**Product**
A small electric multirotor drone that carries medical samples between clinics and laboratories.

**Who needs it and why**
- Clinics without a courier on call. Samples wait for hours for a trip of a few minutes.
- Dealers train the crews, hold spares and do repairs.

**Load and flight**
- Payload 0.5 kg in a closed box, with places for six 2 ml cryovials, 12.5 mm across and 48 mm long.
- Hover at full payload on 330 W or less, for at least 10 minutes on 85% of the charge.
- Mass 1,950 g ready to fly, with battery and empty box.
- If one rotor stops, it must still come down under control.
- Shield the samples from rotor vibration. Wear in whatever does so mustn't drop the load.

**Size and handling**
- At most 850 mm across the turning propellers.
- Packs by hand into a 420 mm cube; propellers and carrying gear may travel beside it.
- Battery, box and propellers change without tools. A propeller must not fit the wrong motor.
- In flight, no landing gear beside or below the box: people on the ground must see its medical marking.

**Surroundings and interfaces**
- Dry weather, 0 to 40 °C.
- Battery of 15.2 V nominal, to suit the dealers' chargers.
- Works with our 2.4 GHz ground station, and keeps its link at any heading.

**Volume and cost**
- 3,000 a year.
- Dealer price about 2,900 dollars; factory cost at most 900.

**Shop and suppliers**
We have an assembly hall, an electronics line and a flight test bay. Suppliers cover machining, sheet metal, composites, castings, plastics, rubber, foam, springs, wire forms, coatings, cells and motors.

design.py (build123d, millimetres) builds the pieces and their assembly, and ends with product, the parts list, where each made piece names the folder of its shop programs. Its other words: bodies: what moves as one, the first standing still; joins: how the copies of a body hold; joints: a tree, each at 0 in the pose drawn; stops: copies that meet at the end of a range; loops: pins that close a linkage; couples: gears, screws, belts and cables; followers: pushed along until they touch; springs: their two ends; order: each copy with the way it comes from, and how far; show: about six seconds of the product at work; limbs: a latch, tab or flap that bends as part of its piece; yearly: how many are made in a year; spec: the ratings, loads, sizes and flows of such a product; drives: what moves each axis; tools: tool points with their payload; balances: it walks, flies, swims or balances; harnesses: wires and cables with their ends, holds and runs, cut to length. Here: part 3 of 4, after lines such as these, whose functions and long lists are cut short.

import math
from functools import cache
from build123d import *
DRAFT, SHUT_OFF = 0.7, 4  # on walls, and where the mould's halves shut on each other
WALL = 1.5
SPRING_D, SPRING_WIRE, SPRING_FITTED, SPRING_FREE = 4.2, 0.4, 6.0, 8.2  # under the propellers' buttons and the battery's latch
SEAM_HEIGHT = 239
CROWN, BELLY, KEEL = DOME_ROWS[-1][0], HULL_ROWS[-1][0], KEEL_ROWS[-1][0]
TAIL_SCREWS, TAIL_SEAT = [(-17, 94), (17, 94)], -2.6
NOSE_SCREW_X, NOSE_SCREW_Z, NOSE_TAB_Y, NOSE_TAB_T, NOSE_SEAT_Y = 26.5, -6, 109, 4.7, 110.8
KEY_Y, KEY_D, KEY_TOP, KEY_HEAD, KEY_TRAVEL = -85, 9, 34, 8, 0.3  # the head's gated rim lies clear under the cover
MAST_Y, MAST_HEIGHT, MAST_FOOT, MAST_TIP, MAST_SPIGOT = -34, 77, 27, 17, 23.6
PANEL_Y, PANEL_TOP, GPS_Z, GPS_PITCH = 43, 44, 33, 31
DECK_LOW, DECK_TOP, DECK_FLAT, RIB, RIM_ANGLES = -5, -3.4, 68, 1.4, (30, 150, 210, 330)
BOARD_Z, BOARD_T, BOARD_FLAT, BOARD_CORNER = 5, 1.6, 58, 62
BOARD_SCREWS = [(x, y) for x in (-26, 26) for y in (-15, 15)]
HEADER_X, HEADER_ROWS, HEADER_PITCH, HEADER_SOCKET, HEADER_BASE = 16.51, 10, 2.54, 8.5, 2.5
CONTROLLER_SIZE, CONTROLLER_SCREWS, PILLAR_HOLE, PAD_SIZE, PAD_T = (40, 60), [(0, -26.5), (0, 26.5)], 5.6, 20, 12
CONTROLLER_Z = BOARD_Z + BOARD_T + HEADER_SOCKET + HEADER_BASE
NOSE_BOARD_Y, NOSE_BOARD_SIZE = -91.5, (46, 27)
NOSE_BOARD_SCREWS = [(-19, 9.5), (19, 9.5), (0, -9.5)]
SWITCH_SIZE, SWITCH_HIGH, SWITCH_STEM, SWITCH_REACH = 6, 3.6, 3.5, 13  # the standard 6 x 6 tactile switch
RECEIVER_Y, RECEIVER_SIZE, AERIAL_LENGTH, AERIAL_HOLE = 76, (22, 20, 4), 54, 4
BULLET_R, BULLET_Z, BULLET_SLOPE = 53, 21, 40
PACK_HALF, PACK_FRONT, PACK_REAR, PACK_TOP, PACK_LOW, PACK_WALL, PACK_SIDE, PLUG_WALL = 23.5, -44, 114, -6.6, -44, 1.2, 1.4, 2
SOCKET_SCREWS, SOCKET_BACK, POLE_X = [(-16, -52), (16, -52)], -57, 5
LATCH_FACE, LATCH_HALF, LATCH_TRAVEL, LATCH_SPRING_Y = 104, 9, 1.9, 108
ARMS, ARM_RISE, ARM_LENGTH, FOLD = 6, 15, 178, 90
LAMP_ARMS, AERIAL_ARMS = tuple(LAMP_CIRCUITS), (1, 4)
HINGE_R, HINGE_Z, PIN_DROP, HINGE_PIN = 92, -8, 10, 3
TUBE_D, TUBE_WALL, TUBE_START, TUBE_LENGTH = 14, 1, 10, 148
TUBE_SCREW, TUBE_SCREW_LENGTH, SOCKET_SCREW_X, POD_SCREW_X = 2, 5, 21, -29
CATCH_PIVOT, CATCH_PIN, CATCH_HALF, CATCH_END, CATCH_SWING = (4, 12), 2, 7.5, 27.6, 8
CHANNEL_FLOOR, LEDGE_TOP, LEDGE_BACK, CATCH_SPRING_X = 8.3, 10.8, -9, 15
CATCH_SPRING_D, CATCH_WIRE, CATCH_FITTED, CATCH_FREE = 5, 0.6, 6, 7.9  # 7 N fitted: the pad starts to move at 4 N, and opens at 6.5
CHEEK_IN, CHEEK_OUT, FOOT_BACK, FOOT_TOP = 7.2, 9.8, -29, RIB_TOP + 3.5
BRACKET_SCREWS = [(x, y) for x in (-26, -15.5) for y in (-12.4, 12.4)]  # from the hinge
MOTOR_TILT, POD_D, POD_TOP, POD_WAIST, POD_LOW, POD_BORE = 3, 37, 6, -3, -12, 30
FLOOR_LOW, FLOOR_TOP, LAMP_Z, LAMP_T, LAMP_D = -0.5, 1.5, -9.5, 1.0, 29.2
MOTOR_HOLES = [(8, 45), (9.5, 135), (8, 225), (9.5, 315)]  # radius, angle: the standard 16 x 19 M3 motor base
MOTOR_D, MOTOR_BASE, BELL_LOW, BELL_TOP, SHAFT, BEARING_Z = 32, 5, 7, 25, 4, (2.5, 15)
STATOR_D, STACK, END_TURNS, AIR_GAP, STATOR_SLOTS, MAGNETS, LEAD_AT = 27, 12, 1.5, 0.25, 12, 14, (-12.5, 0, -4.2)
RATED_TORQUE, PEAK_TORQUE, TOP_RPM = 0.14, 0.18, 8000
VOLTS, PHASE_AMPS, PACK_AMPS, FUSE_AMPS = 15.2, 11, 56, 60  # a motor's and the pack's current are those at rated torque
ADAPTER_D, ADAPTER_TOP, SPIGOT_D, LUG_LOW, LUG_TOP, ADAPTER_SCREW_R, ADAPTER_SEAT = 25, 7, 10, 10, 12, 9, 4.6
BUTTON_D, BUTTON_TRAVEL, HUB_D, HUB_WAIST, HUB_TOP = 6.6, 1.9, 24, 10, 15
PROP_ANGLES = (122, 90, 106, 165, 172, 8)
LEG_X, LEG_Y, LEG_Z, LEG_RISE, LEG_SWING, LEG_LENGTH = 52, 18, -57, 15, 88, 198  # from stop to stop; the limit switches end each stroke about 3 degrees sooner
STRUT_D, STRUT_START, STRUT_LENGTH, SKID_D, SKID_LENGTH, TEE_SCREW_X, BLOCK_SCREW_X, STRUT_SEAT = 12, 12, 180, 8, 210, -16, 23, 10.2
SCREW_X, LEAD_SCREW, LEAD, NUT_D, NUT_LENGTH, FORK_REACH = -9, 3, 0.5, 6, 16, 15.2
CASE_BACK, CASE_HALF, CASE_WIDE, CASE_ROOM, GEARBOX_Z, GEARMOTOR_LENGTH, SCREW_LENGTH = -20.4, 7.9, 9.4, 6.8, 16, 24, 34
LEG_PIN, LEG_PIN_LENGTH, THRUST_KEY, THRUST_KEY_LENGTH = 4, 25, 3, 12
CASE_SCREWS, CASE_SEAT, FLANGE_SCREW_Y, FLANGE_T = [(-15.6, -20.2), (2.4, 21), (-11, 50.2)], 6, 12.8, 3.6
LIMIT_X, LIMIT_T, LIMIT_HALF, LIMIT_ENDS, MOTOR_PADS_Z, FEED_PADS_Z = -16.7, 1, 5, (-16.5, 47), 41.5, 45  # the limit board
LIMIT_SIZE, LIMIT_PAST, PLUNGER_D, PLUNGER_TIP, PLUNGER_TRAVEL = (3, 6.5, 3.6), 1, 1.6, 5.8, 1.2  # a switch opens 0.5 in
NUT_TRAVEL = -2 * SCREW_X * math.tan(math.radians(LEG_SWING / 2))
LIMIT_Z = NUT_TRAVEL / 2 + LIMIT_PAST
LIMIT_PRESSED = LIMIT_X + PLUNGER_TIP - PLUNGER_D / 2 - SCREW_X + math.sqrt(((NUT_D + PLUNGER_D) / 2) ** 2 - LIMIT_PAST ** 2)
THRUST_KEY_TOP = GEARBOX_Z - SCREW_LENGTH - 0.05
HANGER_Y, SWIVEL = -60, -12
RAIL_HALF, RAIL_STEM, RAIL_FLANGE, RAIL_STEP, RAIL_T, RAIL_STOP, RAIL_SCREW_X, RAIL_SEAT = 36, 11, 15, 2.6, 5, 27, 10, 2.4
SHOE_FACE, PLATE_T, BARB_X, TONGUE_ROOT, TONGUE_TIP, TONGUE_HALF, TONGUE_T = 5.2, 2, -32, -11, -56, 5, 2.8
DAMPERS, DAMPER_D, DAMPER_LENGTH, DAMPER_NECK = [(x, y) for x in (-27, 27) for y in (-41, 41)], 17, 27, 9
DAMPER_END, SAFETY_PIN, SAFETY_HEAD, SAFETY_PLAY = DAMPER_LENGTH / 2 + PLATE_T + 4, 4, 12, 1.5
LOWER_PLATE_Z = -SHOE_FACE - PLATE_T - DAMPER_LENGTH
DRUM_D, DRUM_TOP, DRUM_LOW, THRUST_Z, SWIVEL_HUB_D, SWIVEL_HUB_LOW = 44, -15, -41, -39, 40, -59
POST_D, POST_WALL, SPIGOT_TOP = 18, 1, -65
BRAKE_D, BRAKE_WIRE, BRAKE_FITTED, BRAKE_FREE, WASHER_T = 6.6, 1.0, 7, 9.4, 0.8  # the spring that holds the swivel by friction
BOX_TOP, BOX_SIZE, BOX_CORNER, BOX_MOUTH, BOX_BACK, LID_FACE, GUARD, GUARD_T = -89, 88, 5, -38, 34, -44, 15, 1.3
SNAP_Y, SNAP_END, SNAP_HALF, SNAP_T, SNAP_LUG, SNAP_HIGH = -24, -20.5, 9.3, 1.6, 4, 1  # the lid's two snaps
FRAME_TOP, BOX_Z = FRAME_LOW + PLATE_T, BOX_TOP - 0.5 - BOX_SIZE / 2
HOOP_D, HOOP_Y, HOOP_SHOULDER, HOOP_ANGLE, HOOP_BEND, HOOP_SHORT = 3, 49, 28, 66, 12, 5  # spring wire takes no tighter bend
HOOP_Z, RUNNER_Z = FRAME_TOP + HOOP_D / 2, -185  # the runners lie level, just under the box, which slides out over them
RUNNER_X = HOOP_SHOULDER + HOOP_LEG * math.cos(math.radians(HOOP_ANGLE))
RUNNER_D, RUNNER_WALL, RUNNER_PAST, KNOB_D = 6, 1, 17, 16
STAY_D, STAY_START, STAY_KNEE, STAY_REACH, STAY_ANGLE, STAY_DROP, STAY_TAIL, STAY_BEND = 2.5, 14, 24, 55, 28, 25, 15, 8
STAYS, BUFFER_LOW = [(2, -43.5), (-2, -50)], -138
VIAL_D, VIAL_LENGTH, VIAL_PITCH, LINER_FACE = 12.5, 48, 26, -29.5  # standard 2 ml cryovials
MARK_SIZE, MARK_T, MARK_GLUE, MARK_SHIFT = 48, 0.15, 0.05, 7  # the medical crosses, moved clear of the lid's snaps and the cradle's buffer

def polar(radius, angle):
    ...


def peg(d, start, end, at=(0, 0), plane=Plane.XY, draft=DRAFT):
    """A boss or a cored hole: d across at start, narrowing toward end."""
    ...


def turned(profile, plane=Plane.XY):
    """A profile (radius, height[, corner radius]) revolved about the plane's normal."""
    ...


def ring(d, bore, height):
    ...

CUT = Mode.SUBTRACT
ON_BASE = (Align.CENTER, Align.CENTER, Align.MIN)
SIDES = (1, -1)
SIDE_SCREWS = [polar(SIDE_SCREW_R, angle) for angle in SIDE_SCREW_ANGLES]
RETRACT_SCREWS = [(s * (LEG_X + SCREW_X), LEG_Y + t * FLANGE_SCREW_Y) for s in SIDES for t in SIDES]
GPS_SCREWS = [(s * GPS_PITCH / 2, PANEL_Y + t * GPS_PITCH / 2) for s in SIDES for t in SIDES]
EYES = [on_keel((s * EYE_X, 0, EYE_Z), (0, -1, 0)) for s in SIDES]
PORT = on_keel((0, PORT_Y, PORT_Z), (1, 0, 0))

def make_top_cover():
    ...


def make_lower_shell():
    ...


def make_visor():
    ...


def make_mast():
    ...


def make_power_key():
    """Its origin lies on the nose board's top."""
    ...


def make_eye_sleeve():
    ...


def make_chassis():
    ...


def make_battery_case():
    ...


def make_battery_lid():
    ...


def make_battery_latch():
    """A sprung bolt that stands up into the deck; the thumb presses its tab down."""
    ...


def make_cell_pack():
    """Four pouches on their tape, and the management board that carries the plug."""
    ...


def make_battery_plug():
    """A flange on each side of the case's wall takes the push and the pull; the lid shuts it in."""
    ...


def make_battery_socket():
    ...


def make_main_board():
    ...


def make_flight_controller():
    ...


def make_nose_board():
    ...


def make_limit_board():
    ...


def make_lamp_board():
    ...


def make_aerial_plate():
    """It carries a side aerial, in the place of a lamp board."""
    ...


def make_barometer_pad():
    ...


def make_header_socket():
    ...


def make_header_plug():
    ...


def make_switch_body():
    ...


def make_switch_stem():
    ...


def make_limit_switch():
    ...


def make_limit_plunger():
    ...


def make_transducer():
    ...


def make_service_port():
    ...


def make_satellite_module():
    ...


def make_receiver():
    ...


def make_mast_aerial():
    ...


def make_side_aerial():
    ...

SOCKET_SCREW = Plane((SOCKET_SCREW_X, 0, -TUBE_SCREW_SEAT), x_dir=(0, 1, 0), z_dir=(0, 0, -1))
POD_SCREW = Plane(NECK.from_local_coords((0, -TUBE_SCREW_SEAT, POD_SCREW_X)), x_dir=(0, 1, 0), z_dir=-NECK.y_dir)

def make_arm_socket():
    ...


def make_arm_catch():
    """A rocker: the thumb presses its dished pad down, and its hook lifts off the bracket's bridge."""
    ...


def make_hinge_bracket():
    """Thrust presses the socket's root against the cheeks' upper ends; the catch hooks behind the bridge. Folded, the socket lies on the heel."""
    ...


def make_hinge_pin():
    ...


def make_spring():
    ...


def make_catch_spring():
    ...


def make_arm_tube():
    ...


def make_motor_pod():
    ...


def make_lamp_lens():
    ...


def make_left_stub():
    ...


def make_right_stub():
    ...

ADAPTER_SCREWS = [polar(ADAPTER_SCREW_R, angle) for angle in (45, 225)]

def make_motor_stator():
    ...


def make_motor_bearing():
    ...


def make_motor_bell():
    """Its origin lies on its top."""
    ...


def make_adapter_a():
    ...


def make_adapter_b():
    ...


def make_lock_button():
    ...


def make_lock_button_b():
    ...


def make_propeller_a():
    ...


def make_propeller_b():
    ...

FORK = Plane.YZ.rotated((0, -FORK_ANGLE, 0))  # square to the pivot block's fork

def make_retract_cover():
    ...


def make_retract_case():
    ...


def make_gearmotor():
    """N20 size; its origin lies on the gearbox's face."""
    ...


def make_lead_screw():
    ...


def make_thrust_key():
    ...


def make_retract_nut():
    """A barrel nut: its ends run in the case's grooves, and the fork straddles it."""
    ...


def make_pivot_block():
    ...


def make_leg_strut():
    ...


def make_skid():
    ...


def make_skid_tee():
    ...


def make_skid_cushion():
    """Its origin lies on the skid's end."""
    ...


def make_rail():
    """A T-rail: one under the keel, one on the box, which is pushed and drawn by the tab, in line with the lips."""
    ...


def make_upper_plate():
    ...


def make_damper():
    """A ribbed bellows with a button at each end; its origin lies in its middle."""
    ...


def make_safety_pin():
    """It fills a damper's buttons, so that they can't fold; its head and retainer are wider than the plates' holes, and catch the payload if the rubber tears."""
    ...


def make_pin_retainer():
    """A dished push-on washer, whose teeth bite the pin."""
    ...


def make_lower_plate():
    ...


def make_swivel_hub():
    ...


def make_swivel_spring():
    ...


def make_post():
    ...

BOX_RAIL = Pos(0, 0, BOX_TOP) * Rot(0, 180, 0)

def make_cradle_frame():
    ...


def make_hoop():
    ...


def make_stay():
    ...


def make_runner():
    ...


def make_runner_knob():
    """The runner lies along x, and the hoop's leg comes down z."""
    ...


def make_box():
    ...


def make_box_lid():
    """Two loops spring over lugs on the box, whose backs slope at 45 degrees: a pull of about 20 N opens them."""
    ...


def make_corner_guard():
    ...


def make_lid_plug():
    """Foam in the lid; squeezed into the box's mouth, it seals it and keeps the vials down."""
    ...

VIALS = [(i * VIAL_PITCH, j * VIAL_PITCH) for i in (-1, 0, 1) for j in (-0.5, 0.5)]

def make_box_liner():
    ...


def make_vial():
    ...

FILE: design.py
def make_marking():
    """A cross of film; its origin lies on its back."""
    with BuildPart() as marking:
        Box(MARK_SIZE, MARK_SIZE / 3, MARK_T, align=ON_BASE)
        Box(MARK_SIZE / 3, MARK_SIZE, MARK_T, align=ON_BASE)
    return marking.part


# Standard parts

def tapping_screw(d, length):
    head, high = 0.95 * d, 0.83 * d
    with BuildPart() as screw:
        add(turned([(0, -length), (0.1 * d, -length), (d / 2, 0.8 * d - length), (d / 2, 0), (head, 0), (head, 0.58 * high), (0.66 * head, high), (0, high)]))
        with Locations((0, 0, high)), PolarLocations(0, 2, angular_range=180):
            Box(d, 0.22 * d, high, mode=CUT)
    return screw.part


def socket_screw(d, length, head, high, crown, key):
    with BuildPart() as screw:
        add(turned([(0, -length), (0.38 * d, -length), (d / 2, 0.12 * d - length), (d / 2, 0), (head / 2, 0), (head / 2, high - 0.45 * (head - crown)), (crown / 2, high), (0, high)]))
        with BuildSketch(Plane.XY.offset(high)):
            RegularPolygon(key / 2, 6, major_radius=False)
        extrude(amount=-0.6 * high, mode=CUT)
    return screw.part


def make_leg_pin():
    """A shoulder screw: it ties the case's cheeks together, and its nut stops on the shoulder."""
    r, end = LEG_PIN / 2, -LEG_PIN_LENGTH
    with BuildPart() as pin:
        add(socket_screw(3, LEG_PIN_LENGTH + 7, 7, 3, 6.4, 2))
        add(turned([(0, 0), (r, 0), (r, end + 0.2), (r - 0.2, end), (0, end)]))
    return pin.part


def lock_nut(d, flats, high):
    with BuildPart() as nut:
        with BuildSketch():
            RegularPolygon(flats / 2, 6, major_radius=False)
        extrude(amount=0.8 * d)
        add(peg(flats - d / 10, 0.8 * d, high, draft=15))
        Hole(d / 2)
    return nut.part


def make_swivel_washer():
    return ring(9, 4.3, WASHER_T)


# Where the pieces stand. Arms count anticlockwise from +x; leg 1 is at +x.

FLIP, ALONG_Y, AGAINST_Y = Rot(180, 0, 0), Rot(-90, 0, 0), Rot(90, 0, 0)
BODY = Pos(0, 0, SEAM_HEIGHT)
BRACKETS = [BODY * Rot(0, 0, 360 / ARMS * k) * Pos(HINGE_R, 0, 0) for k in range(ARMS)]
SOCKETS = [place * Pos(0, 0, HINGE_Z) * Rot(0, -ARM_RISE, 0) * Pos(0, 0, PIN_DROP) for place in BRACKETS]
HINGE_PINS = [place * Rot(0, 0, 180 * (k % 3 == 1)) * Pos(0, 12.65, -PIN_DROP) * ALONG_Y for k, place in enumerate(SOCKETS)]  # heads away from nose and tail
PODS = [place * Pos(ARM_LENGTH, 0, 0) * Rot(0, ARM_RISE - MOTOR_TILT, 0) for place in SOCKETS]
ROTORS = [place * Pos(0, 0, BELL_TOP) * Rot(0, 0, PROP_ANGLES[k] - 360 / ARMS * k) for k, place in enumerate(PODS)]
RETRACTS = [BODY * Pos(s * LEG_X, LEG_Y, LEG_Z) * Rot(0, 0, 90 - 90 * s) for s in SIDES]
LIMIT_BOARDS = [place * Plane.YZ.offset(LIMIT_X - LIMIT_T).location for place in RETRACTS]
LIMITS = [(place * Pos(0, z, LIMIT_T), pressed) for place in LIMIT_BOARDS for z, pressed in ((-LIMIT_Z, LIMIT_PRESSED), (LIMIT_Z, 0))]  # leg up, leg down
LEGS = [place * Rot(0, -LEG_RISE, 0) for place in RETRACTS]
STRUTS = [place * Rot(90 - 90 * s, 0, 0) for s, place in zip(SIDES, LEGS)]
TEES = [place * Pos(LEG_LENGTH, 0, 0) for place in STRUTS]
MAIN_TOP = BODY * Pos(0, 0, BOARD_Z + BOARD_T)
KEY = MAIN_TOP * Pos(0, KEY_Y, 0)
HANGER = BODY * Pos(0, HANGER_Y, KEEL) * Rot(0, 0, 90)
CRADLE = BODY * Pos(0, HANGER_Y, KEEL) * Rot(0, 0, SWIVEL)
HUB, BOX = CRADLE * Rot(0, 0, STAY_ANGLE), CRADLE * Pos(0, 0, BOX_Z)
KNOBS = [CRADLE * Pos(s * RUNNER_X, t * HOOP_Y, RUNNER_Z) * Rot(0, s * (HOOP_ANGLE - 90), 0) * Rot(0, 0, 90 * t) for s in SIDES for t in SIDES]
MARKS = [BOX * Rot(0, 90 * k, 0) * Pos(0, y, BOX_SIZE / 2 - (y - BOX_MOUTH) * math.tan(math.radians(DRAFT)) + MARK_GLUE) * Rot(-DRAFT, 0, 0)
         for k, y in ((1, -MARK_SHIFT), (2, MARK_SHIFT), (3, -MARK_SHIFT))]  # one side, the bottom, the other side
MARKS += [BOX * Pos(0, BOX_BACK + MARK_GLUE, 0) * ALONG_Y, BOX * Pos(0, LID_FACE - MARK_GLUE, 0) * AGAINST_Y]  # the back, and the lid

if __name__ == "__main__":
    bracket, socket, catch, hinge_pin, arm_tube, pod = make_hinge_bracket(), make_arm_socket(), make_arm_catch(), make_hinge_pin(), make_arm_tube(), make_motor_pod()
    lamp_board, lens, stator, bearing, bell = make_lamp_board(), make_lamp_lens(), make_motor_stator(), make_motor_bearing(), make_motor_bell()
    adapter_a, adapter_b, propeller_a, propeller_b = make_adapter_a(), make_adapter_b(), make_propeller_a(), make_propeller_b()
    button, spring, rail, damper, guard, vial, marking = make_lock_button(), make_spring(), make_rail(), make_damper(), make_corner_guard(), make_vial(), make_marking()
    case, cover, gearmotor, lead_screw, nut = make_retract_case(), make_retract_cover(), make_gearmotor(), make_lead_screw(), make_retract_nut()
    block, strut, tee, skid, cushion = make_pivot_block(), make_leg_strut(), make_skid_tee(), make_skid(), make_skid_cushion()
    hoop, stay, runner, knob, aerial_plate, side_aerial = make_hoop(), make_stay(), make_runner(), make_runner_knob(), make_aerial_plate(), make_side_aerial()
    header_socket, header_plug, sleeve, transducer = make_header_socket(), make_header_plug(), make_eye_sleeve(), make_transducer()
    short_screw, shell_screw, case_screw = tapping_screw(2.2, 6.5), tapping_screw(2.2, 9.5), tapping_screw(2.2, 13)

    mount_screw, retract_screw = tapping_screw(2.9, 9.5), tapping_screw(2.9, 13)
    motor_screw, adapter_screw = socket_screw(3, 5, 5.7, 1.65, 2.6, 2), socket_screw(2, 8, 3.8, 2, 3.5, 1.5)
    tube_screw, catch_pin, leg_pin, leg_nut = socket_screw(TUBE_SCREW, TUBE_SCREW_LENGTH, 3.8, 2, 3.5, 1.5), ring(CATCH_PIN, 1.2, 20), make_leg_pin(), lock_nut(3, 5.5, 4)
    limit_board, limit_switch, plunger, thrust_key = make_limit_board(), make_limit_switch(), make_limit_plunger(), make_thrust_key()
    button_b, catch_spring, safety_pin, retainer = make_lock_button_b(), make_catch_spring(), make_safety_pin(), make_pin_retainer()

    assembly = Compound(children=[
        BODY * make_chassis(),  # Chassis-1
        BODY * make_top_cover(),  # Top cover-1
        BODY * make_lower_shell(),  # Lower shell-1
        BODY * make_visor(),  # Visor-1
        BODY * Pos(0, MAST_Y, CROWN) * make_mast(),  # Mast-1
        BODY * Pos(0, MAST_Y, CROWN + MAST_HEIGHT - WALL) * make_mast_aerial(),  # Mast aerial-1
        BODY * Pos(0, PANEL_Y, GPS_Z) * make_satellite_module(),  # Satellite module-1
        BODY * Pos(0, RECEIVER_Y, DECK_TOP) * make_receiver(),  # Receiver-1
        BODY * Pos(0, 0, BOARD_Z) * make_main_board(),  # Main board-1
        BODY * Pos(0, 0, CONTROLLER_Z) * make_flight_controller(),  # Flight controller-1
        BODY * Pos(0, NOSE_BOARD_Y, BOARD_Z) * make_nose_board(),  # Nose board-1
        MAIN_TOP * make_barometer_pad(),  # Barometer pad-1
        *[MAIN_TOP * Pos(s * HEADER_X, 0, 0) * header_socket for s in SIDES],  # Header socket
        *[MAIN_TOP * Pos(s * HEADER_X, 0, HEADER_SOCKET) * header_plug for s in SIDES],  # Header plug
        KEY * make_switch_body(),  # Power switch-1
        KEY * make_switch_stem(),  # Switch stem-1
        KEY * make_power_key(),  # Power key-1
        *[BODY * eye.location * sleeve for eye in EYES],  # Eye sleeve
        *[BODY * eye.location * transducer for eye in EYES],  # Transducer
        BODY * PORT.location * make_service_port(),  # Service port-1
        BODY * make_battery_socket(),  # Battery socket-1
        BODY * make_battery_case(),  # Battery case-1
        BODY * make_battery_lid(),  # Battery lid-1
        BODY * make_cell_pack(),  # Cell pack-1
        BODY * make_battery_plug(),  # Battery plug-1
        BODY * make_battery_latch(),  # Battery latch-1
        *[place * bracket for place in BRACKETS],  # Hinge bracket
        *[place * socket for place in SOCKETS],  # Arm socket
        *[place * catch for place in SOCKETS],  # Arm catch
        *[place * hinge_pin for place in HINGE_PINS],  # Hinge pin
        *[place * Pos(CATCH_PIVOT[0], -10, CATCH_PIVOT[1]) * ALONG_Y * catch_pin for place in SOCKETS],  # Catch pin
        *[place * Pos(CATCH_SPRING_X, 0, CHANNEL_FLOOR) * catch_spring for place in SOCKETS],  # Catch spring
        *[place * spring for place in ROTORS],  # Spring
        BODY * Pos(0, LATCH_SPRING_Y, PACK_LOW + PACK_WALL) * spring,  # Spring-7
        *[place * Pos(TUBE_START, 0, 0) * arm_tube for place in SOCKETS],  # Arm tube
        *[place * pod for place in PODS],  # Motor pod
        *[PODS[n - 1] * Pos(0, 0, LAMP_Z + LAMP_T) * FLIP * lamp_board for n in LAMP_ARMS],  # Lamp board
        *[PODS[n - 1] * Pos(0, 0, LAMP_Z) * aerial_plate for n in AERIAL_ARMS],  # Aerial plate
        *[PODS[n - 1] * Pos(0, 0, LAMP_Z + LAMP_T) * side_aerial for n in AERIAL_ARMS],  # Side aerial
        *[PODS[n - 1] * lens for n in LAMP_ARMS],  # Lamp lens
        PODS[0] * make_right_stub(),  # Right stub-1
        PODS[3] * make_left_stub(),  # Left stub-1
        *[place * stator for place in PODS],  # Motor stator
        *[place * Pos(0, 0, z) * bearing for place in PODS for z in BEARING_Z],  # Motor bearing
        *[place * bell for place in ROTORS],  # Motor bell
        *[place * adapter_a for place in ROTORS[1::2]],  # Adapter A
        *[place * adapter_b for place in ROTORS[::2]],  # Adapter B
        *[place * button for place in ROTORS[1::2]],  # Lock button
        *[place * button_b for place in ROTORS[::2]],  # Lock button B
        *[place * propeller_a for place in ROTORS[1::2]],  # Propeller A
        *[place * propeller_b for place in ROTORS[::2]],  # Propeller B
        *[place * case for place in RETRACTS],  # Retract case
        *[place * cover for place in RETRACTS],  # Retract cover
        *[place * Pos(SCREW_X, 0, GEARBOX_Z) * gearmotor for place in RETRACTS],  # Gearmotor
        *[place * Pos(SCREW_X, 0, GEARBOX_Z) * lead_screw for place in RETRACTS],  # Lead screw
        *[place * Pos(SCREW_X, 0, -NUT_TRAVEL / 2) * ALONG_Y * nut for place in RETRACTS],  # Retract nut
        *[place * Pos(SCREW_X, 0, THRUST_KEY_TOP - THRUST_KEY) * thrust_key for place in RETRACTS],  # Thrust key
        *[place * limit_board for place in LIMIT_BOARDS],  # Limit board
        *[place * limit_switch for place, _ in LIMITS],  # Limit switch
        *[place * Pos(0, 0, -pressed) * plunger for place, pressed in LIMITS],  # Limit plunger
        *[Pos(place.position) * Pos(0, LEG_PIN_LENGTH / 2, 0) * ALONG_Y * leg_pin for place in RETRACTS],  # Leg pin
        *[Pos(place.position) * Pos(0, -LEG_PIN_LENGTH / 2, 0) * AGAINST_Y * leg_nut for place in RETRACTS],  # Leg nut
        *[place * block for place in LEGS],  # Pivot block
        *[place * Pos(STRUT_START, 0, 0) * strut for place in STRUTS],  # Leg strut
        *[place * tee for place in TEES],  # Skid tee
        *[place * Pos(0, -SKID_LENGTH / 2, 0) * Rot(0, 0, 90) * skid for place in TEES],  # Skid
        *[place * Pos(0, s * SKID_LENGTH / 2, 0) * Rot(-90 * s, 0, 0) * cushion for place in TEES for s in SIDES],  # Skid cushion
        *[place * rail for place in (HANGER, CRADLE * BOX_RAIL)],  # Rail
        HANGER * make_upper_plate(),  # Upper plate-1
        *[HANGER * Pos(*at, LOWER_PLATE_Z + DAMPER_LENGTH / 2) * damper for at in DAMPERS],  # Damper
        *[HANGER * Pos(*at, LOWER_PLATE_Z + DAMPER_LENGTH / 2) * safety_pin for at in DAMPERS],  # Safety pin
        *[HANGER * Pos(*at, LOWER_PLATE_Z + DAMPER_LENGTH / 2 - DAMPER_END - SAFETY_PLAY) * retainer for at in DAMPERS],  # Pin retainer
        HANGER * make_lower_plate(),  # Lower plate-1
        HUB * make_swivel_hub(),  # Swivel hub-1
        CRADLE * Pos(0, 0, FRAME_TOP) * Rot(0, -90, 0) * make_post(),  # Post-1
        CRADLE * make_cradle_frame(),  # Cradle frame-1
        *[CRADLE * Pos(0, s * HOOP_Y, HOOP_Z) * hoop for s in SIDES],  # Hoop
        *[HUB * Pos(0, *at) * stay for at in STAYS],  # Stay
        *[CRADLE * Pos(s * RUNNER_X, -HOOP_Y - RUNNER_PAST, RUNNER_Z) * Rot(0, 0, 90) * runner for s in SIDES],  # Runner
        *[place * knob for place in KNOBS],  # Runner knob
        BOX * make_box(),  # Box-1
        BOX * make_box_liner(),  # Box liner-1
        BOX * make_box_lid(),  # Box lid-1
        BOX * make_lid_plug(),  # Lid plug-1
        *[BOX * Rot(0, 90 * k, 0) * guard for k in range(4)],  # Corner guard
        *[place * marking for place in MARKS],  # Marking
        *[BOX * Pos(x, LINER_FACE + VIAL_LENGTH, z) * AGAINST_Y * vial for x, z in VIALS],  # Vial
        *[MAIN_TOP * Pos(*at) * short_screw for at in BOARD_SCREWS],  # Short screw
        *[MAIN_TOP * Pos(x, NOSE_BOARD_Y + y) * short_screw for x, y in NOSE_BOARD_SCREWS],  # Short screw
        *[BODY * Pos(*at, DECK_LOW - 2) * FLIP * short_screw for at in SOCKET_SCREWS],  # Short screw
        *[BODY * Pos(*at, GPS_Z - 1.2) * FLIP * short_screw for at in GPS_SCREWS],  # Short screw
        *[BODY * Pos(s * NOSE_SCREW_X, -NOSE_SEAT_Y, NOSE_SCREW_Z) * AGAINST_Y * short_screw for s in SIDES],  # Short screw
        *[place * Pos(TEE_SCREW_X, -STRUT_SEAT, 0) * AGAINST_Y * short_screw for place in TEES],  # Short screw
        *[place * Pos(BLOCK_SCREW_X, -STRUT_SEAT, 0) * AGAINST_Y * short_screw for place in LEGS],  # Short screw
        *[BODY * Pos(*at, CONTROLLER_Z + BOARD_T) * short_screw for at in CONTROLLER_SCREWS],  # Short screw
        *[BODY * Pos(*at, DECK_LOW - WALL) * FLIP * shell_screw for at in SIDE_SCREWS],  # Shell screw
        *[BODY * Pos(*at, TAIL_SEAT) * FLIP * shell_screw for at in TAIL_SCREWS],  # Shell screw
        *[place * Pos(*at, FOOT_TOP) * shell_screw for place in BRACKETS for at in BRACKET_SCREWS],  # Shell screw
        *[place * Pos(x, -CASE_SEAT, z) * AGAINST_Y * case_screw for place in RETRACTS for x, z in CASE_SCREWS],  # Case screw
        *[BODY * Pos(*at, BELLY - FLANGE_T) * FLIP * retract_screw for at in RETRACT_SCREWS],  # Retract screw
        *[place * Pos(s * RAIL_SCREW_X, 0, -RAIL_SEAT) * FLIP * mount_screw for place in (HANGER, CRADLE * BOX_RAIL) for s in SIDES],  # Mount screw
        *[place * Pos(*polar(*hole), FLOOR_LOW) * FLIP * motor_screw for place in PODS for hole in MOTOR_HOLES],  # Motor screw
        *[place * Pos(*at, ADAPTER_SEAT) * adapter_screw for place in ROTORS for at in ADAPTER_SCREWS],  # Adapter screw
        *[place * seat.location * tube_screw for pair in zip(SOCKETS, PODS) for place, seat in zip(pair, (SOCKET_SCREW, POD_SCREW))],  # Tube screw
        CRADLE * Pos(0, 0, THRUST_Z + PLATE_T) * make_swivel_washer(),  # Swivel washer-1
        CRADLE * Pos(0, 0, THRUST_Z + PLATE_T + WASHER_T) * make_swivel_spring(),  # Swivel spring-1
        CRADLE * Pos(0, 0, THRUST_Z + PLATE_T + WASHER_T + BRAKE_FITTED) * socket_screw(4, 45, 7, 4, 6.3, 3),  # Swivel bolt-1
        CRADLE * Pos(0, 0, SPIGOT_TOP - PLATE_T) * FLIP * lock_nut(4, 7, 5),  # Swivel nut-1
    ])


# The product

def at(place, *point):
    return [round(v, 3) for v in (place * Pos(*point)).position]


def way(place, *direction):
    return [round(v, 5) for v in (place * Pos(*direction)).position - place.position]


def copies(name, first, count=1):
    return [f"{name}-{n}" for n in range(first, first + count)]


def put(names, direction, travel, place=BODY):
    return {"put": [names] if isinstance(names, str) else names, "from": way(place, *direction), "travel": travel}


def made(material, finish, *names):
    return {name: {"folder": name.lower().replace(" ", "_"), "material": material, "finish": finish} for name in names}


def tapped(d, pitch, places, start, end):
    return [{"male": False, "d": d, "pitch": pitch, "from": [*p, start], "to": [*p, end]} for p in places]


UP, DOWN, OUT, IN, AFT, FORE = (0, 0, 1), (0, 0, -1), (1, 0, 0), (-1, 0, 0), (0, 1, 0), (0, -1, 0)
ORANGE, BLACK, CARBON = "#ff4e0c plastic", "#232325 plastic", "#2c2c2e plastic"
MOTOR = f"brushless outrunner motor {STATOR_D}{STACK}, 720 rpm/V, 12N14P, 16.8 V 240 W, {RATED_TORQUE} N m at {PHASE_AMPS} A continuous, N45SH magnets, on two 684 ball bearings"
GEARMOTOR = "N20 gear motor 12 V 3 W, 50:1, 600 rpm, with leads and a threaded shaft M3 x 34"
LIMIT_SWITCH = f"snap-action limit switch 6.5 x 3 x 3.6, normally closed, 30 V 0.5 A, {PLUNGER_TRAVEL} mm of travel, with return spring"
PACK = (f"LiPo battery pack 4S {VOLTS} V 5250 mAh 15C, with {FUSE_AMPS} A protection board, cell balancer, SMBus gauge, thermistor and {FUSE_AMPS} A time-lag fuse, "
        "and on that board a polarised plug: two 60 A blades, and contacts for clock, data and thermistor")
SWITCH = "tactile push switch 6 x 6 x 13, 24 V 50 mA, with return spring"

pieces = {
    **made("PC-ABS", ORANGE, "Top cover", "Lower shell", "Battery case", "Battery lid"),
    **made("PA6-GF30", ORANGE, "Arm socket", "Arm catch", "Motor pod"),
    **made("PA6-GF30", BLACK, "Chassis", "Hinge bracket", "Adapter A", "Adapter B", "Propeller A", "Propeller B", "Retract case", "Retract cover", "Pivot block",
           "Skid tee", "Rail", "Upper plate", "Lower plate", "Swivel hub", "Cradle frame", "Runner knob"),
    **made("acetal (POM)", BLACK, "Lock button", "Lock button B", "Battery latch", "Safety pin"),
    **made("ASA", "#38383a plastic", "Mast", "Power key"),
    **made("PC", "#38383a plastic", "Visor", "Left stub", "Right stub"),
    **made("PC", "clear", "Lamp lens"),
    **made("ASA", "#f3f1ee plastic", "Box", "Box lid"),
    **made("ASA", "#a9abad plastic", "Corner guard"),
    **made("foam", "#262626 foam", "Skid cushion", "Barometer pad", "Box liner", "Lid plug"),
    **made("silicone", "black rubber", "Damper"),
    **made("rubber EPDM", "#55585c rubber", "Eye sleeve"),
    **made("FR4", "black", "Main board", "Flight controller", "Nose board", "Limit board"),
    **made("FR4", "white", "Lamp board"),
    **made("aluminium 6061-T6", "black anodised", "Post", "Runner"),
    **made("aluminium 5052-H32", "black anodised", "Stay"),
    **made("spring steel", "blackened steel", "Hoop"),
    **made("stainless steel 304", "stainless steel", "Hinge pin", "Spring", "Catch spring", "Swivel spring"),
    **made("aluminium 5052-H32", "aluminium", "Aerial plate"),
    **made("brass C360", "brass", "Retract nut"),
    "Arm tube": {"bought": "woven carbon tube 14 x 12, 148 long, drilled at both ends", "material": "carbon fibre", "finish": CARBON, "grams": 9.3},
    "Leg strut": {"bought": "woven carbon tube 12 x 10, 180 long, drilled at both ends", "material": "carbon fibre", "finish": CARBON, "grams": 9.6},
    "Skid": {"bought": "woven carbon tube 8 x 6, 210 long", "material": "carbon fibre", "finish": CARBON, "grams": 7.1},
    "Motor stator": {"bought": MOTOR, "finish": "copper", "grams": 41, "threads": tapped(3, 0.5, [polar(*hole) for hole in MOTOR_HOLES], FLOOR_TOP, MOTOR_BASE)},
    "Motor bearing": {"bought": MOTOR, "finish": "stainless steel", "grams": 1},
    "Motor bell": {"bought": MOTOR, "finish": "#3a3a3c paint", "grams": 22, "threads": tapped(2, 0.4, ADAPTER_SCREWS, 0, -4)},
    "Gearmotor": {"bought": GEARMOTOR, "finish": "zinc steel", "grams": 9},
    "Lead screw": {"bought": GEARMOTOR, "finish": "stainless steel", "grams": 2, "threads": [{"male": True, "d": LEAD_SCREW, "pitch": LEAD, "from": [0, 0, -1], "to": [0, 0, -SCREW_LENGTH]}]},
    "Cell pack": {"bought": PACK, "finish": "aluminium", "grams": 486},
    "Battery plug": {"bought": PACK, "material": "PA6", "finish": BLACK, "grams": 4},
    "Battery socket": {"bought": "polarised battery socket, two blades 60 A 60 V with solder cups for AWG8, and three signal contacts, with screw ears", "material": "PA6", "finish": BLACK, "grams": 6},
    "Header socket": {"bought": "pin socket 2 x 10, 2.54 pitch", "finish": BLACK, "grams": 1.5},
    "Header plug": {"bought": "pin header 2 x 10, 2.54 pitch", "finish": BLACK, "grams": 1},
    "Power switch": {"bought": SWITCH, "finish": "white plastic", "grams": 0.7},
    "Switch stem": {"bought": SWITCH, "finish": "grey plastic", "grams": 0.1},
    "Limit switch": {"bought": LIMIT_SWITCH, "finish": BLACK, "grams": 0.2},
    "Limit plunger": {"bought": LIMIT_SWITCH, "finish": "white plastic", "grams": 0.02},
    "Transducer": {"bought": "ultrasonic transducer 40 kHz, sending and receiving, 10 x 7, with leads", "finish": "black paint", "grams": 1},
    "Service port": {"bought": "micro USB panel socket with leads", "finish": "#55585c plastic", "grams": 1},
    "Satellite module": {"bought": "GNSS receiver module with patch antenna and compass, 5 V 0.3 W", "finish": "green plastic", "grams": 14},
    "Receiver": {"bought": "2.4 GHz control and telemetry radio module, 5 V 0.8 W, three U.FL sockets", "finish": "zinc steel", "grams": 4},
    "Mast aerial": {"bought": "2.4 GHz helical antenna 13 x 54 with coaxial lead", "finish": BLACK, "grams": 4},
    "Side aerial": {"bought": "2.4 GHz sleeve dipole antenna 3.8 x 54 with collar and coaxial lead", "finish": "brass", "grams": 1.5},
    "Vial": {"bought": "cryovial 2 ml, 12.5 x 48, filled", "material": "PP", "finish": "white plastic", "grams": 4, "prop": True},
    "Marking": {"bought": "self-adhesive green cross 48 x 48, bars 16 wide, cut from laminated outdoor vinyl film", "finish": "#00843d plastic", "grams": 0.3},
    "Short screw": {"bought": "TAPPING 2.2x6.5", "finish": "blackened steel"},
    "Shell screw": {"bought": "TAPPING 2.2x9.5"},
    "Case screw": {"bought": "TAPPING 2.2x13"},
    "Mount screw": {"bought": "TAPPING 2.9x9.5"},
    "Retract screw": {"bought": "TAPPING 2.9x13"},
    "Motor screw": {"bought": "ISO7380 M3x5"},  # set in thread locker
    "Adapter screw": {"bought": "ISO4762 M2x8"},  # set in thread locker
    "Tube screw": {"bought": "ISO4762 M2x5", "finish": "blackened steel"},  # driven while the tube's glue is wet, which locks it
    "Swivel bolt": {"bought": "ISO4762 M4x45"},
    "Swivel nut": {"bought": "ISO10511 M4"},
    "Swivel washer": {"bought": "ISO7089 M4"},
    "Catch pin": {"bought": "coiled spring pin 2 x 20", "material": "stainless steel 304", "finish": "stainless steel", "grams": 0.3},
    "Leg pin": {"bought": "shoulder screw ISO 7379 4 x 25, M3", "material": "alloy steel 42CrMo4", "finish": "blackened steel", "grams": 3.7,
                "threads": [{"male": True, "d": 3, "pitch": 0.5, "from": [0, 0, -LEG_PIN_LENGTH], "to": [0, 0, -LEG_PIN_LENGTH - 7]}]},
    "Leg nut": {"bought": "ISO10511 M3"},
    "Thrust key": {"bought": "parallel key DIN 6885 B 3 x 3 x 12", "material": "steel C45", "finish": "steel", "grams": 0.85},
    "Pin retainer": {"bought": "push-on retaining clip for a 4 mm pin, 12 across", "material": "spring steel", "finish": "blackened steel", "grams": 0.25, "flexible": True},
}

bodies, joins, joints, stops, loops, couples, followers, springs, drives, order = {"airframe": ["Chassis-1"]}, [], [], [], [], [], [], [], [], []
ARM_NUMBERS, LEG_NUMBERS = range(1, ARMS + 1), (1, 2)
LAMP_COVERS = ["Right stub-1", "Lamp lens-1", "Lamp lens-2", "Left stub-1", "Lamp lens-3", "Lamp lens-4"]
SIDE_AERIALS = dict(zip(AERIAL_ARMS, copies("Side aerial", 1, 2)))
POD_PLATES = dict(zip(LAMP_ARMS + AERIAL_ARMS, copies("Lamp board", 1, 4) + copies("Aerial plate", 1, 2)))
BUTTONS = {n: f"Lock button{' B' * (n % 2)}-{(n + 1) // 2}" for n in ARM_NUMBERS}
PAYLOAD_OFF, BOX_OFF, TONGUE_SWING, SNAP_SWING, HUB_SINK = 260, 135, 3.1, 4, 0.05

order += [{"put": ["Chassis-1"]}, put(copies("Hinge bracket", 1, ARMS), UP, 30), put(copies("Shell screw", 7, 4 * ARMS), UP, 25)]
for n, bracket_place, socket_place, pod_place, rotor_place, lamp_cover in zip(ARM_NUMBERS, BRACKETS, SOCKETS, PODS, ROTORS, LAMP_COVERS):
    hand = f"{'AB'[n % 2]}-{(n + 1) // 2}"
    motor = [f"Motor stator-{n}", *copies("Motor bearing", 2 * n - 1, 2)]
    aerials = [SIDE_AERIALS[n]] if n in SIDE_AERIALS else []
    motor_screws, adapter_screws, tube_screws = copies("Motor screw", 4 * n - 3, 4), copies("Adapter screw", 2 * n - 1, 2), copies("Tube screw", 2 * n - 1, 2)
    bodies[f"arm {n}"] = [f"{name}-{n}" for name in ("Arm socket", "Arm tube", "Motor pod", "Hinge pin", "Catch pin", "Catch spring")] + [POD_PLATES[n], lamp_cover] + aerials + motor + motor_screws + tube_screws
    bodies[f"catch {n}"] = [f"Arm catch-{n}"]
    bodies[f"rotor {n}"] = [f"Motor bell-{n}", f"Adapter {hand}", f"Propeller {hand}", f"Spring-{n}"] + adapter_screws
    bodies[f"button {n}"] = [BUTTONS[n]]
    joins += [[f"Arm tube-{n}", f"Arm socket-{n}", "glue"], [f"Arm tube-{n}", f"Motor pod-{n}", "glue"], [f"Hinge pin-{n}", f"Arm socket-{n}", "press"],
              [f"Catch pin-{n}", f"Arm socket-{n}", "press"], [lamp_cover, f"Motor pod-{n}", "snap"], *([name, POD_PLATES[n], "glue"] for name in aerials)]
    joints += [  # the whole fold needs the legs down and the payload off
        {"name": f"fold {n}", "type": "hinge", "on": "airframe", "moves": f"arm {n}", "at": at(socket_place, 0, 0, -PIN_DROP), "axis": way(socket_place, *AFT), "range": [0, FOLD],
         "holds_by": [f"Arm catch-{n}", f"Hinge bracket-{n}"], "after": {f"catch {n}": CATCH_SWING, "leg 1": LEG_SWING, "leg 2": LEG_SWING, "hanger tongue": TONGUE_SWING, "payload": PAYLOAD_OFF}},
        {"name": f"catch {n}", "type": "hinge", "on": f"arm {n}", "moves": f"catch {n}", "at": at(socket_place, CATCH_PIVOT[0], 0, CATCH_PIVOT[1]), "axis": way(socket_place, *AFT), "range": [0, CATCH_SWING]},
        {"name": f"rotor {n}", "type": "hinge", "on": f"arm {n}", "moves": f"rotor {n}", "at": at(pod_place, 0, 0, BEARING_Z[1]), "axis": way(pod_place, *UP)},
        {"name": f"button {n}", "type": "slide", "on": f"rotor {n}", "moves": f"button {n}", "at": at(rotor_place, 0, 0, LUG_LOW), "axis": way(pod_place, *DOWN), "range": [0, BUTTON_TRAVEL]}]
    stops += [*({"joint": f"fold {n}", "at": end, "between": [f"Arm socket-{n}", f"Hinge bracket-{n}"]} for end in (0, FOLD)),
              *({"joint": f"catch {n}", "at": end, "between": [f"Arm catch-{n}", f"Arm socket-{n}"]} for end in (0, CATCH_SWING)),
              {"joint": f"button {n}", "at": 0, "between": [BUTTONS[n], f"Adapter {hand}"]},
              {"joint": f"button {n}", "at": BUTTON_TRAVEL, "between": [BUTTONS[n], f"Motor bell-{n}"]}]
    springs += [{"copy": f"Catch spring-{n}", "from": [f"arm {n}", at(socket_place, CATCH_SPRING_X, 0, CHANNEL_FLOOR)], "to": [f"catch {n}", at(socket_place, CATCH_SPRING_X, 0, CHANNEL_FLOOR + CATCH_FITTED)]},
                {"copy": f"Spring-{n}", "from": [f"rotor {n}", at(rotor_place, 0, 0, 0)], "to": [f"button {n}", at(rotor_place, 0, 0, SPRING_FITTED)]}]
    # direct drive, cooled by the propeller's wash; the peak torque only speeds the rotor up
    drives.append({"joint": f"rotor {n}", "by": [f"Motor stator-{n}", f"Motor bell-{n}"], "rated": RATED_TORQUE, "peak": PEAK_TORQUE, "speed": TOP_RPM * 6})
    order += [{"group": f"arm {n}", "steps": [
        {"put": [f"Arm tube-{n}"]}, put(f"Arm socket-{n}", IN, 35, socket_place), put(f"Motor pod-{n}", OUT, 30, socket_place), put(tube_screws, DOWN, 15, socket_place),
        put(motor + [f"Motor bell-{n}"], UP, 20, pod_place), put(motor_screws, DOWN, 25, pod_place),
        put(f"Spring-{n}", UP, 10, pod_place), put(BUTTONS[n], UP, 10, pod_place), put(f"Adapter {hand}", UP, 20, pod_place), put(adapter_screws, UP, 20, pod_place),
        put(POD_PLATES[n], DOWN, 15, pod_place), *(put(name, DOWN, 15, pod_place) for name in aerials)]},
        put(f"@arm {n}", OUT, 25, socket_place), put(f"Hinge pin-{n}", UP, 28, HINGE_PINS[n - 1]),
        put(f"Catch spring-{n}", UP, 12, socket_place), put(f"Arm catch-{n}", (-0.2, 0, 0.98), 12, socket_place), put(f"Catch pin-{n}", AFT, 26, socket_place)]

order += [
    put("Battery socket-1", DOWN, 30), put(copies("Short screw", 8, 2), DOWN, 30), put("Receiver-1", UP, 20),
    {"group": "main board", "steps": [{"put": ["Main board-1"]}, put(copies("Header socket", 1, 2), UP, 10), put("Barometer pad-1", UP, 15)]},
    put("@main board", UP, 30), put(copies("Short screw", 1, 4), UP, 25),
    {"group": "nose board", "steps": [{"put": ["Nose board-1"]}, put(["Power switch-1", "Switch stem-1"], UP, 10), put("Power key-1", UP, 10)]},
    put("@nose board", UP, 30), put(copies("Short screw", 5, 3), UP, 35),
    {"group": "controller", "steps": [{"put": ["Flight controller-1"]}, put(copies("Header plug", 1, 2), DOWN, 10)]}, put("@controller", UP, 25), put(copies("Short screw", 20, 2), UP, 20),
    {"group": "lower shell", "steps": [
        {"put": ["Lower shell-1"]}, put(copies("Eye sleeve", 1, 2), UP, 12, EYES[0].location), put(copies("Transducer", 1, 2), UP, 12, EYES[0].location),
        put("Service port-1", UP, 12, PORT.location), put("Rail-1", DOWN, 10), put(copies("Mount screw", 1, 2), DOWN, 15)]},
    put("@lower shell", DOWN, 45)]

for n, retract_place, leg_place, tee_place in zip(LEG_NUMBERS, RETRACTS, LEGS, TEES):
    cushions = copies("Skid cushion", 2 * n - 1, 2)
    bodies[f"leg {n}"] = [f"{name}-{n}" for name in ("Pivot block", "Leg strut", "Skid tee", "Skid")] + cushions + [f"Short screw-{15 + n}", f"Short screw-{17 + n}"]
    bodies[f"nut {n}"], bodies[f"screw {n}"] = [f"Retract nut-{n}"], [f"Lead screw-{n}"]
    joins += [[f"Leg strut-{n}", f"Pivot block-{n}", "glue"], [f"Leg strut-{n}", f"Skid tee-{n}", "glue"], [f"Skid-{n}", f"Skid tee-{n}", "glue"],
              *([name, f"Skid-{n}", "press"] for name in cushions)]
    nut_at = at(retract_place, SCREW_X, 0, -NUT_TRAVEL / 2)
    joints += [{"name": f"leg {n}", "type": "hinge", "on": "airframe", "moves": f"leg {n}", "at": at(retract_place, 0, 0, 0), "axis": way(retract_place, *AFT), "range": [0, LEG_SWING], "lifted": True},
               {"name": f"nut {n}", "type": "slide", "on": "airframe", "moves": f"nut {n}", "at": nut_at, "axis": UP, "range": [0, NUT_TRAVEL]},
               {"name": f"screw {n}", "type": "hinge", "on": "airframe", "moves": f"screw {n}", "at": nut_at, "axis": UP}]
    stops += [{"joint": f"nut {n}", "at": end, "between": [f"Retract nut-{n}", f"Retract case-{n}"]} for end in (0, NUT_TRAVEL)]
    loops.append({"between": [f"leg {n}", f"nut {n}"], "type": "slot", "at": nut_at, "axis": AFT, "along": way(leg_place, *FORK.z_dir)})
    couples.append({"follows": f"screw {n}", "drive": f"nut {n}", "ratio": -360 / LEAD, "between": [f"Lead screw-{n}", f"Retract nut-{n}"]})
    for k in (2 * n - 1, 2 * n):  # the nut presses a limit switch at each end of its stroke
        (place, pressed), name, pair = LIMITS[k - 1], f"limit {k}", [f"Limit plunger-{k}", f"Limit switch-{k}"]
        ends = [-pressed, PLUNGER_TRAVEL - pressed]
        bodies[name] = pair[:1]
        joins.append([pair[1], f"Limit board-{n}", "solder"])
        joints.append({"name": name, "type": "slide", "on": "airframe", "moves": name, "at": at(place, 0, 0, LIMIT_SIZE[2]), "axis": way(place, *DOWN), "range": ends})
        stops += [{"joint": name, "at": end, "between": pair} for end in ends]
        followers.append({"joint": name, "between": [pair[0], f"Retract nut-{n}"], "toward": -1})
    # 0.015 N m at the screw pushes the nut with 45 N, 9 mm from the pivot; the thread locks itself
    drives.append({"joint": f"leg {n}", "by": [f"Gearmotor-{n}", f"Lead screw-{n}"], "rated": 0.4, "peak": 0.8, "speed": 25})
    order += [
        {"group": f"limits {n}", "steps": [{"put": [f"Limit board-{n}"]}, *(put([f"Limit switch-{k}", f"Limit plunger-{k}"], OUT, 10, retract_place) for k in (2 * n - 1, 2 * n))]},
        {"group": f"drive {n}", "steps": [{"put": [f"Gearmotor-{n}", f"Lead screw-{n}"]}, put(f"Retract nut-{n}", DOWN, 15), put(f"Pivot block-{n}", -FORK.z_dir, 20, leg_place),
                                          put(f"@limits {n}", IN, 15, retract_place)]},
        {"group": f"retract {n}", "steps": [{"put": [f"Retract case-{n}"]}, put(f"Thrust key-{n}", FORE, 20, retract_place), put(f"@drive {n}", FORE, 20, retract_place),
                                            put(f"Retract cover-{n}", FORE, 15, retract_place), put(copies("Case screw", 3 * n - 2, 3), FORE, 25, retract_place),
                                            put(f"Leg pin-{n}", AFT, 40), put(f"Leg nut-{n}", FORE, 12)]},
        put(f"@retract {n}", DOWN, 50), put(copies("Retract screw", 2 * n - 1, 2), DOWN, 60),
        {"group": f"leg {n}", "steps": [{"put": [f"Skid tee-{n}"]}, put(f"Leg strut-{n}", IN, 25, leg_place), put(f"Short screw-{15 + n}", FORE, 10)]},
        put(f"@leg {n}", OUT, 25, leg_place), put(f"Short screw-{17 + n}", FORE, 10, leg_place),
        put(f"Skid-{n}", AFT, SKID_LENGTH), put(cushions[0], AFT, 45, tee_place), put(cushions[1], FORE, 45, tee_place)]

order += [
    {"group": "top cover", "steps": [{"put": ["Top cover-1"]}, put("Visor-1", UP, 15), put("Mast-1", UP, 10), put("Mast aerial-1", DOWN, 130),
                                     put("Satellite module-1", DOWN, 50), put(copies("Short screw", 10, 4), DOWN, 50)]},
    put("@top cover", UP, 45), put(copies("Shell screw", 1, 6), DOWN, 60), put(copies("Short screw", 14, 2), FORE, 20),
    *(put(name, DOWN, 20, place) for name, place in zip(LAMP_COVERS, PODS)),
    {"group": "battery", "steps": [{"put": ["Battery case-1"]}, put("Cell pack-1", UP, 40), put("Battery plug-1", UP, 15), put("Spring-7", UP, 40), put("Battery latch-1", UP, 40), put("Battery lid-1", UP, 10)]},
    put("@battery", AFT, 170),  # on the way in, the deck presses the latch down by its ramp
    {"group": "hub", "steps": [{"put": ["Swivel hub-1"]}, put(copies("Stay", 1, 2), OUT, 10, HUB), put("Post-1", DOWN, 25)]},
    *({"group": f"runner {n}", "steps": [{"put": [f"Runner-{n}"]}, put(f"Runner knob-{2 * n - 1}", AFT, 30, CRADLE), put(f"Runner knob-{2 * n}", FORE, 30, CRADLE)]} for n in (1, 2)),
    {"group": "hanger", "steps": [
        {"put": ["Cradle frame-1"]}, put(copies("Hoop", 1, 2), UP, 120),
        put("@runner 1", DOWN, 15, KNOBS[0]), put("@runner 2", DOWN, 15, KNOBS[2]), put("@hub", UP, 25),
        put("Lower plate-1", UP, 10), put("Swivel washer-1", UP, 30), put("Swivel spring-1", UP, 30), put("Swivel nut-1", DOWN, 25), put("Swivel bolt-1", UP, 65),
        put(copies("Damper", 1, 4), UP, 15), put("Upper plate-1", UP, 15), put(copies("Safety pin", 1, 4), UP, 50), put(copies("Pin retainer", 1, 4), DOWN, 6)]},
    put("@hanger", FORE, 130),
    {"group": "lid", "steps": [{"put": ["Box lid-1"]}, put("Lid plug-1", AFT, 10, BOX), put(copies("Corner guard", 1, 4), FORE, 10, BOX), put("Marking-5", UP, 10, MARKS[4])]},
    {"group": "box", "steps": [{"put": ["Box-1"]}, put("Rail-2", UP, 10), put(copies("Mount screw", 3, 2), UP, 15),
                               *(put(f"Marking-{n}", UP, 10, place) for n, place in enumerate(MARKS[:4], 1)), put("Box liner-1", FORE, 75, BOX),
                               put(copies("Vial", 1, len(VIALS)), FORE, 60, BOX), put("@lid", FORE, 15, BOX)]},
    put("@box", IN, BOX_OFF, BOX),
    # each propeller goes on over its pressed button and is twisted a quarter turn, up its ramps
    *({"put": [f"Propeller {'AB'[n % 2]}-{(n + 1) // 2}"], "path": [way(place, 0, 0, HUB_SINK), way(place, 0, 0, 15)], "lead": 4 * HUB_SINK * (-1) ** n, "at": at(place, 0, 0, 0),
       "aside": {BUTTONS[n]: way(place, 0, 0, -BUTTON_TRAVEL)}} for n, place in zip(ARM_NUMBERS, ROTORS))]

bodies.update({
    "key": ["Power key-1", "Switch stem-1"],
    "battery": ["Battery case-1", "Battery lid-1", "Cell pack-1", "Battery plug-1", "Spring-7"],
    "latch": ["Battery latch-1"],
    "hanger": ["Upper plate-1", "Lower plate-1", "Swivel washer-1", "Swivel spring-1", *copies("Damper", 1, 4), *copies("Safety pin", 1, 4), *copies("Pin retainer", 1, 4)],
    "cradle": ["Swivel hub-1", "Post-1", "Cradle frame-1", "Swivel bolt-1", "Swivel nut-1", *copies("Hoop", 1, 2), *copies("Stay", 1, 2), *copies("Runner", 1, 2), *copies("Runner knob", 1, 4)],
    "box": ["Box-1", "Rail-2", "Box liner-1", *copies("Mount screw", 3, 2), *copies("Vial", 1, len(VIALS)), *copies("Marking", 1, 4)],
    "lid": ["Box lid-1", "Lid plug-1", *copies("Corner guard", 1, 4), "Marking-5"]})
joins += [
    ["Visor-1", "Top cover-1", "glue"], ["Mast-1", "Top cover-1", "glue"], ["Mast aerial-1", "Mast-1", "glue"],
    ["Receiver-1", "Chassis-1", "glue"], ["Barometer pad-1", "Main board-1", "glue"], ["Cell pack-1", "Battery case-1", "glue"],  # double-sided tape
    ["Service port-1", "Lower shell-1", "glue"], ["Power switch-1", "Nose board-1", "solder"], ["Power key-1", "Switch stem-1", "glue"],
    ["Battery lid-1", "Battery case-1", "weld"],  # ultrasonic
    ["Lid plug-1", "Box lid-1", "glue"], ["Box liner-1", "Box-1", "glue"], ["Marking-5", "Box lid-1", "glue"],
    ["Post-1", "Swivel hub-1", "glue"], ["Post-1", "Cradle frame-1", "glue"]]
for n in (1, 2):
    joins += [[f"Header socket-{n}", "Main board-1", "solder"], [f"Header plug-{n}", "Flight controller-1", "solder"],
              [f"Header plug-{n}", f"Header socket-{n}", "press"],  # the sockets' spring contacts grip the pins, and let go by hand
              [f"Eye sleeve-{n}", "Lower shell-1", "press"], [f"Transducer-{n}", f"Eye sleeve-{n}", "press"], [f"Hoop-{n}", "Cradle frame-1", "glue"],
              [f"Stay-{n}", "Swivel hub-1", "glue"], [f"Stay-{n}", "Cradle frame-1", "glue"]]
for n in range(1, 5):
    joins += [[f"Corner guard-{n}", "Box lid-1", "glue"], [f"Marking-{n}", "Box-1", "glue"], [f"Runner knob-{n}", f"Runner-{(n + 1) // 2}", "glue"], [f"Runner knob-{n}", f"Hoop-{2 - n % 2}", "glue"],
              [f"Damper-{n}", "Lower plate-1", "snap"], ["Upper plate-1", f"Damper-{n}", "snap"], [f"Safety pin-{n}", f"Damper-{n}", "press"], [f"Pin retainer-{n}", f"Safety pin-{n}", "clamp"]]
joints += [
    {"name": "power key", "type": "slide", "on": "airframe", "moves": "key", "at": at(KEY, 0, 0, SWITCH_HIGH), "axis": DOWN, "range": [0, KEY_TRAVEL], "holds_by": ["Switch stem-1", "Power switch-1"]},
    {"name": "battery", "type": "slide", "on": "airframe", "moves": "battery", "at": at(BODY, 0, 0, BELLY), "axis": AFT, "range": [0, 170], "comes_out": True,
     "holds_by": ["Battery latch-1", "Chassis-1"], "after": {"battery latch": LATCH_TRAVEL}},
    {"name": "battery latch", "type": "slide", "on": "battery", "moves": "latch", "at": at(BODY, 0, LATCH_FACE - 1, BELLY), "axis": DOWN, "range": [0, LATCH_TRAVEL]},
    {"name": "payload", "type": "slide", "on": "airframe", "moves": "hanger", "at": at(HANGER, 0, 0, -RAIL_STEP), "axis": FORE, "range": [0, PAYLOAD_OFF], "comes_out": True,
     "holds_by": ["Upper plate-1", "Rail-1"], "after": {"hanger tongue": TONGUE_SWING}},
    {"name": "swivel", "type": "hinge", "on": "hanger", "moves": "cradle", "at": at(CRADLE, 0, 0, THRUST_Z), "axis": UP, "holds_by": ["Swivel spring-1", "Swivel bolt-1"]},
    {"name": "box", "type": "slide", "on": "cradle", "moves": "box", "at": at(CRADLE, 0, 0, BOX_TOP + RAIL_STEP), "axis": way(CRADLE, *IN), "range": [0, BOX_OFF], "comes_out": True,
     "holds_by": ["Cradle frame-1", "Rail-2"], "after": {"box tongue": TONGUE_SWING}},
    {"name": "lid", "type": "slide", "on": "box", "moves": "lid", "at": at(BOX, 0, BOX_MOUTH, 0), "axis": way(BOX, *FORE), "range": [0, 40], "comes_out": True,
     "holds_by": ["Box lid-1", "Box-1"], "after": {"box tongue": TONGUE_SWING, "box": BOX_OFF, "upper snap": SNAP_SWING, "lower snap": SNAP_SWING}}]
stops += [*({"joint": "power key", "at": end, "between": ["Switch stem-1", "Power switch-1"]} for end in (0, KEY_TRAVEL)),
          {"joint": "battery", "at": 0, "between": ["Battery case-1", "Battery socket-1"]},
          {"joint": "battery latch", "at": 0, "between": ["Battery latch-1", "Battery lid-1"]}, {"joint": "battery latch", "at": LATCH_TRAVEL, "between": ["Battery latch-1", "Battery case-1"]},
          {"joint": "payload", "at": 0, "between": ["Upper plate-1", "Rail-1"]}, {"joint": "box", "at": 0, "between": ["Rail-2", "Cradle frame-1"]},
          {"joint": "lid", "at": 0, "between": ["Box lid-1", "Box-1"]}]
springs.append({"copy": "Spring-7", "from": ["battery", at(BODY, 0, LATCH_SPRING_Y, PACK_LOW + PACK_WALL)], "to": ["latch", at(BODY, 0, LATCH_SPRING_Y, PACK_LOW + PACK_WALL + SPRING_FITTED)]})


def tongue(name, copy, own, place):
    corners = [at(own, TONGUE_TIP - 1, -TONGUE_HALF - 0.5, -SHOE_FACE - TONGUE_T - 0.3), at(own, TONGUE_ROOT, TONGUE_HALF + 0.5, 1.5 - SHOE_FACE)]
    return {"name": name, "of": copy, "box": [list(map(min, *corners)), list(map(max, *corners))],
            "at": at(place * own, TONGUE_ROOT, 0, -SHOE_FACE - PLATE_T / 2), "axis": way(place * own, *FORE), "range": [0, TONGUE_SWING]}


def lid_snap(name, s):
    low, high = sorted((s * (BOX_SIZE / 2 - 0.3), s * (BOX_SIZE / 2 + SNAP_T + 0.5)))
    return {"name": name, "of": "Box lid-1", "box": [[-SNAP_HALF - 0.5, BOX_MOUTH + 0.2, low], [SNAP_HALF + 0.5, SNAP_END + 1, high]],
            "at": at(BOX, 0, BOX_MOUTH + 0.2, s * (BOX_SIZE + SNAP_T) / 2), "axis": way(BOX, s, 0, 0), "range": [0, SNAP_SWING]}


def flying(turns, **others):
    return {**{f"rotor {n}": 360 * turns * (-1) ** n for n in ARM_NUMBERS}, **{name.replace("_", " "): value for name, value in others.items()}}


# Wiring

BATTERY_WIRES = [["GND", "plug.1", "unit.1", "AWG8 silicone black", FUSE_AMPS], ["VBAT", "plug.2", "unit.2", "AWG8 silicone red", FUSE_AMPS]]
AERIAL_LEAD = {"kind": "coax", "d": 0.81, "from": "radio", "to": "aerial"}


def plug(board, ref, **words):
    return {"board": board, "ref": ref, **words}


def leads(copy, place, point, out, by="lead", **words):
    return {"on": copy, "by": by, "at": at(place, *point), "out": way(place, *out), **words}


def through(place, *points):
    return [at(place, *point) for point in points]


def thin_wires(nets, colours, amps=0.05):
    return [[net, f"plug.{pin}", f"unit.{pin}", f"AWG28 {colour}", amps] for pin, (net, colour) in enumerate(zip(nets.split(), colours.split()), 1)]


def link(name, after, start, length, points, end, wires, **run):
    return {"name": name, "after": after, "ends": {"plug": start, "unit": end}, "runs": [{"via": ["plug", length, *through(BODY, *points), "unit"], **run}], "wires": wires}


def aerial_socket(x, y):
    return leads("Receiver-1", BODY, (x, RECEIVER_Y + y, DECK_TOP + RECEIVER_SIZE[2]), UP, "U.FL", exit=FORE, keyed="any aerial fits any socket")


def bullets(deck, out, **words):
    """One half of three 2 mm bullet pairs, which slope down to the hinge."""
    place = deck * Pos(BULLET_R, 0, BULLET_Z) * Rot(0, BULLET_SLOPE, 0)
    return {"by": "bullet", "at": at(place, 0, 0, 0), "out": way(place, *out), "row": way(place, *FORE), "pitch": 4.2, **words}


def phase_wires(n, start, end):
    return [[f"M{n}_{phase}", f"{start}.{pin}", f"{end}.{pin}", f"AWG20 silicone {colour}", PHASE_AMPS] for pin, (phase, colour) in enumerate(zip("ABC", ("red", "blue", "black")), 1)]


def phase_tails(n):
    """Short leads from the main board to the bullets, at which a motor or an arm is unplugged."""
    deck = BRACKETS[n - 1] * Pos(-HINGE_R, 0, 0)
    return {"name": f"Phase tails {n}", "after": "Main board-1", "ends": {"board": plug("Main board-1", f"J{10 + n}", out=UP), "arm": bullets(deck, IN, mates=f"Arm {n}.drive", after="@main board")},
            "runs": [["board", 42, *through(deck, (46, 0, 14), (37, 0, 19), (34, 0, 27)), "arm"]], "wires": phase_wires(n, "board", "arm")}
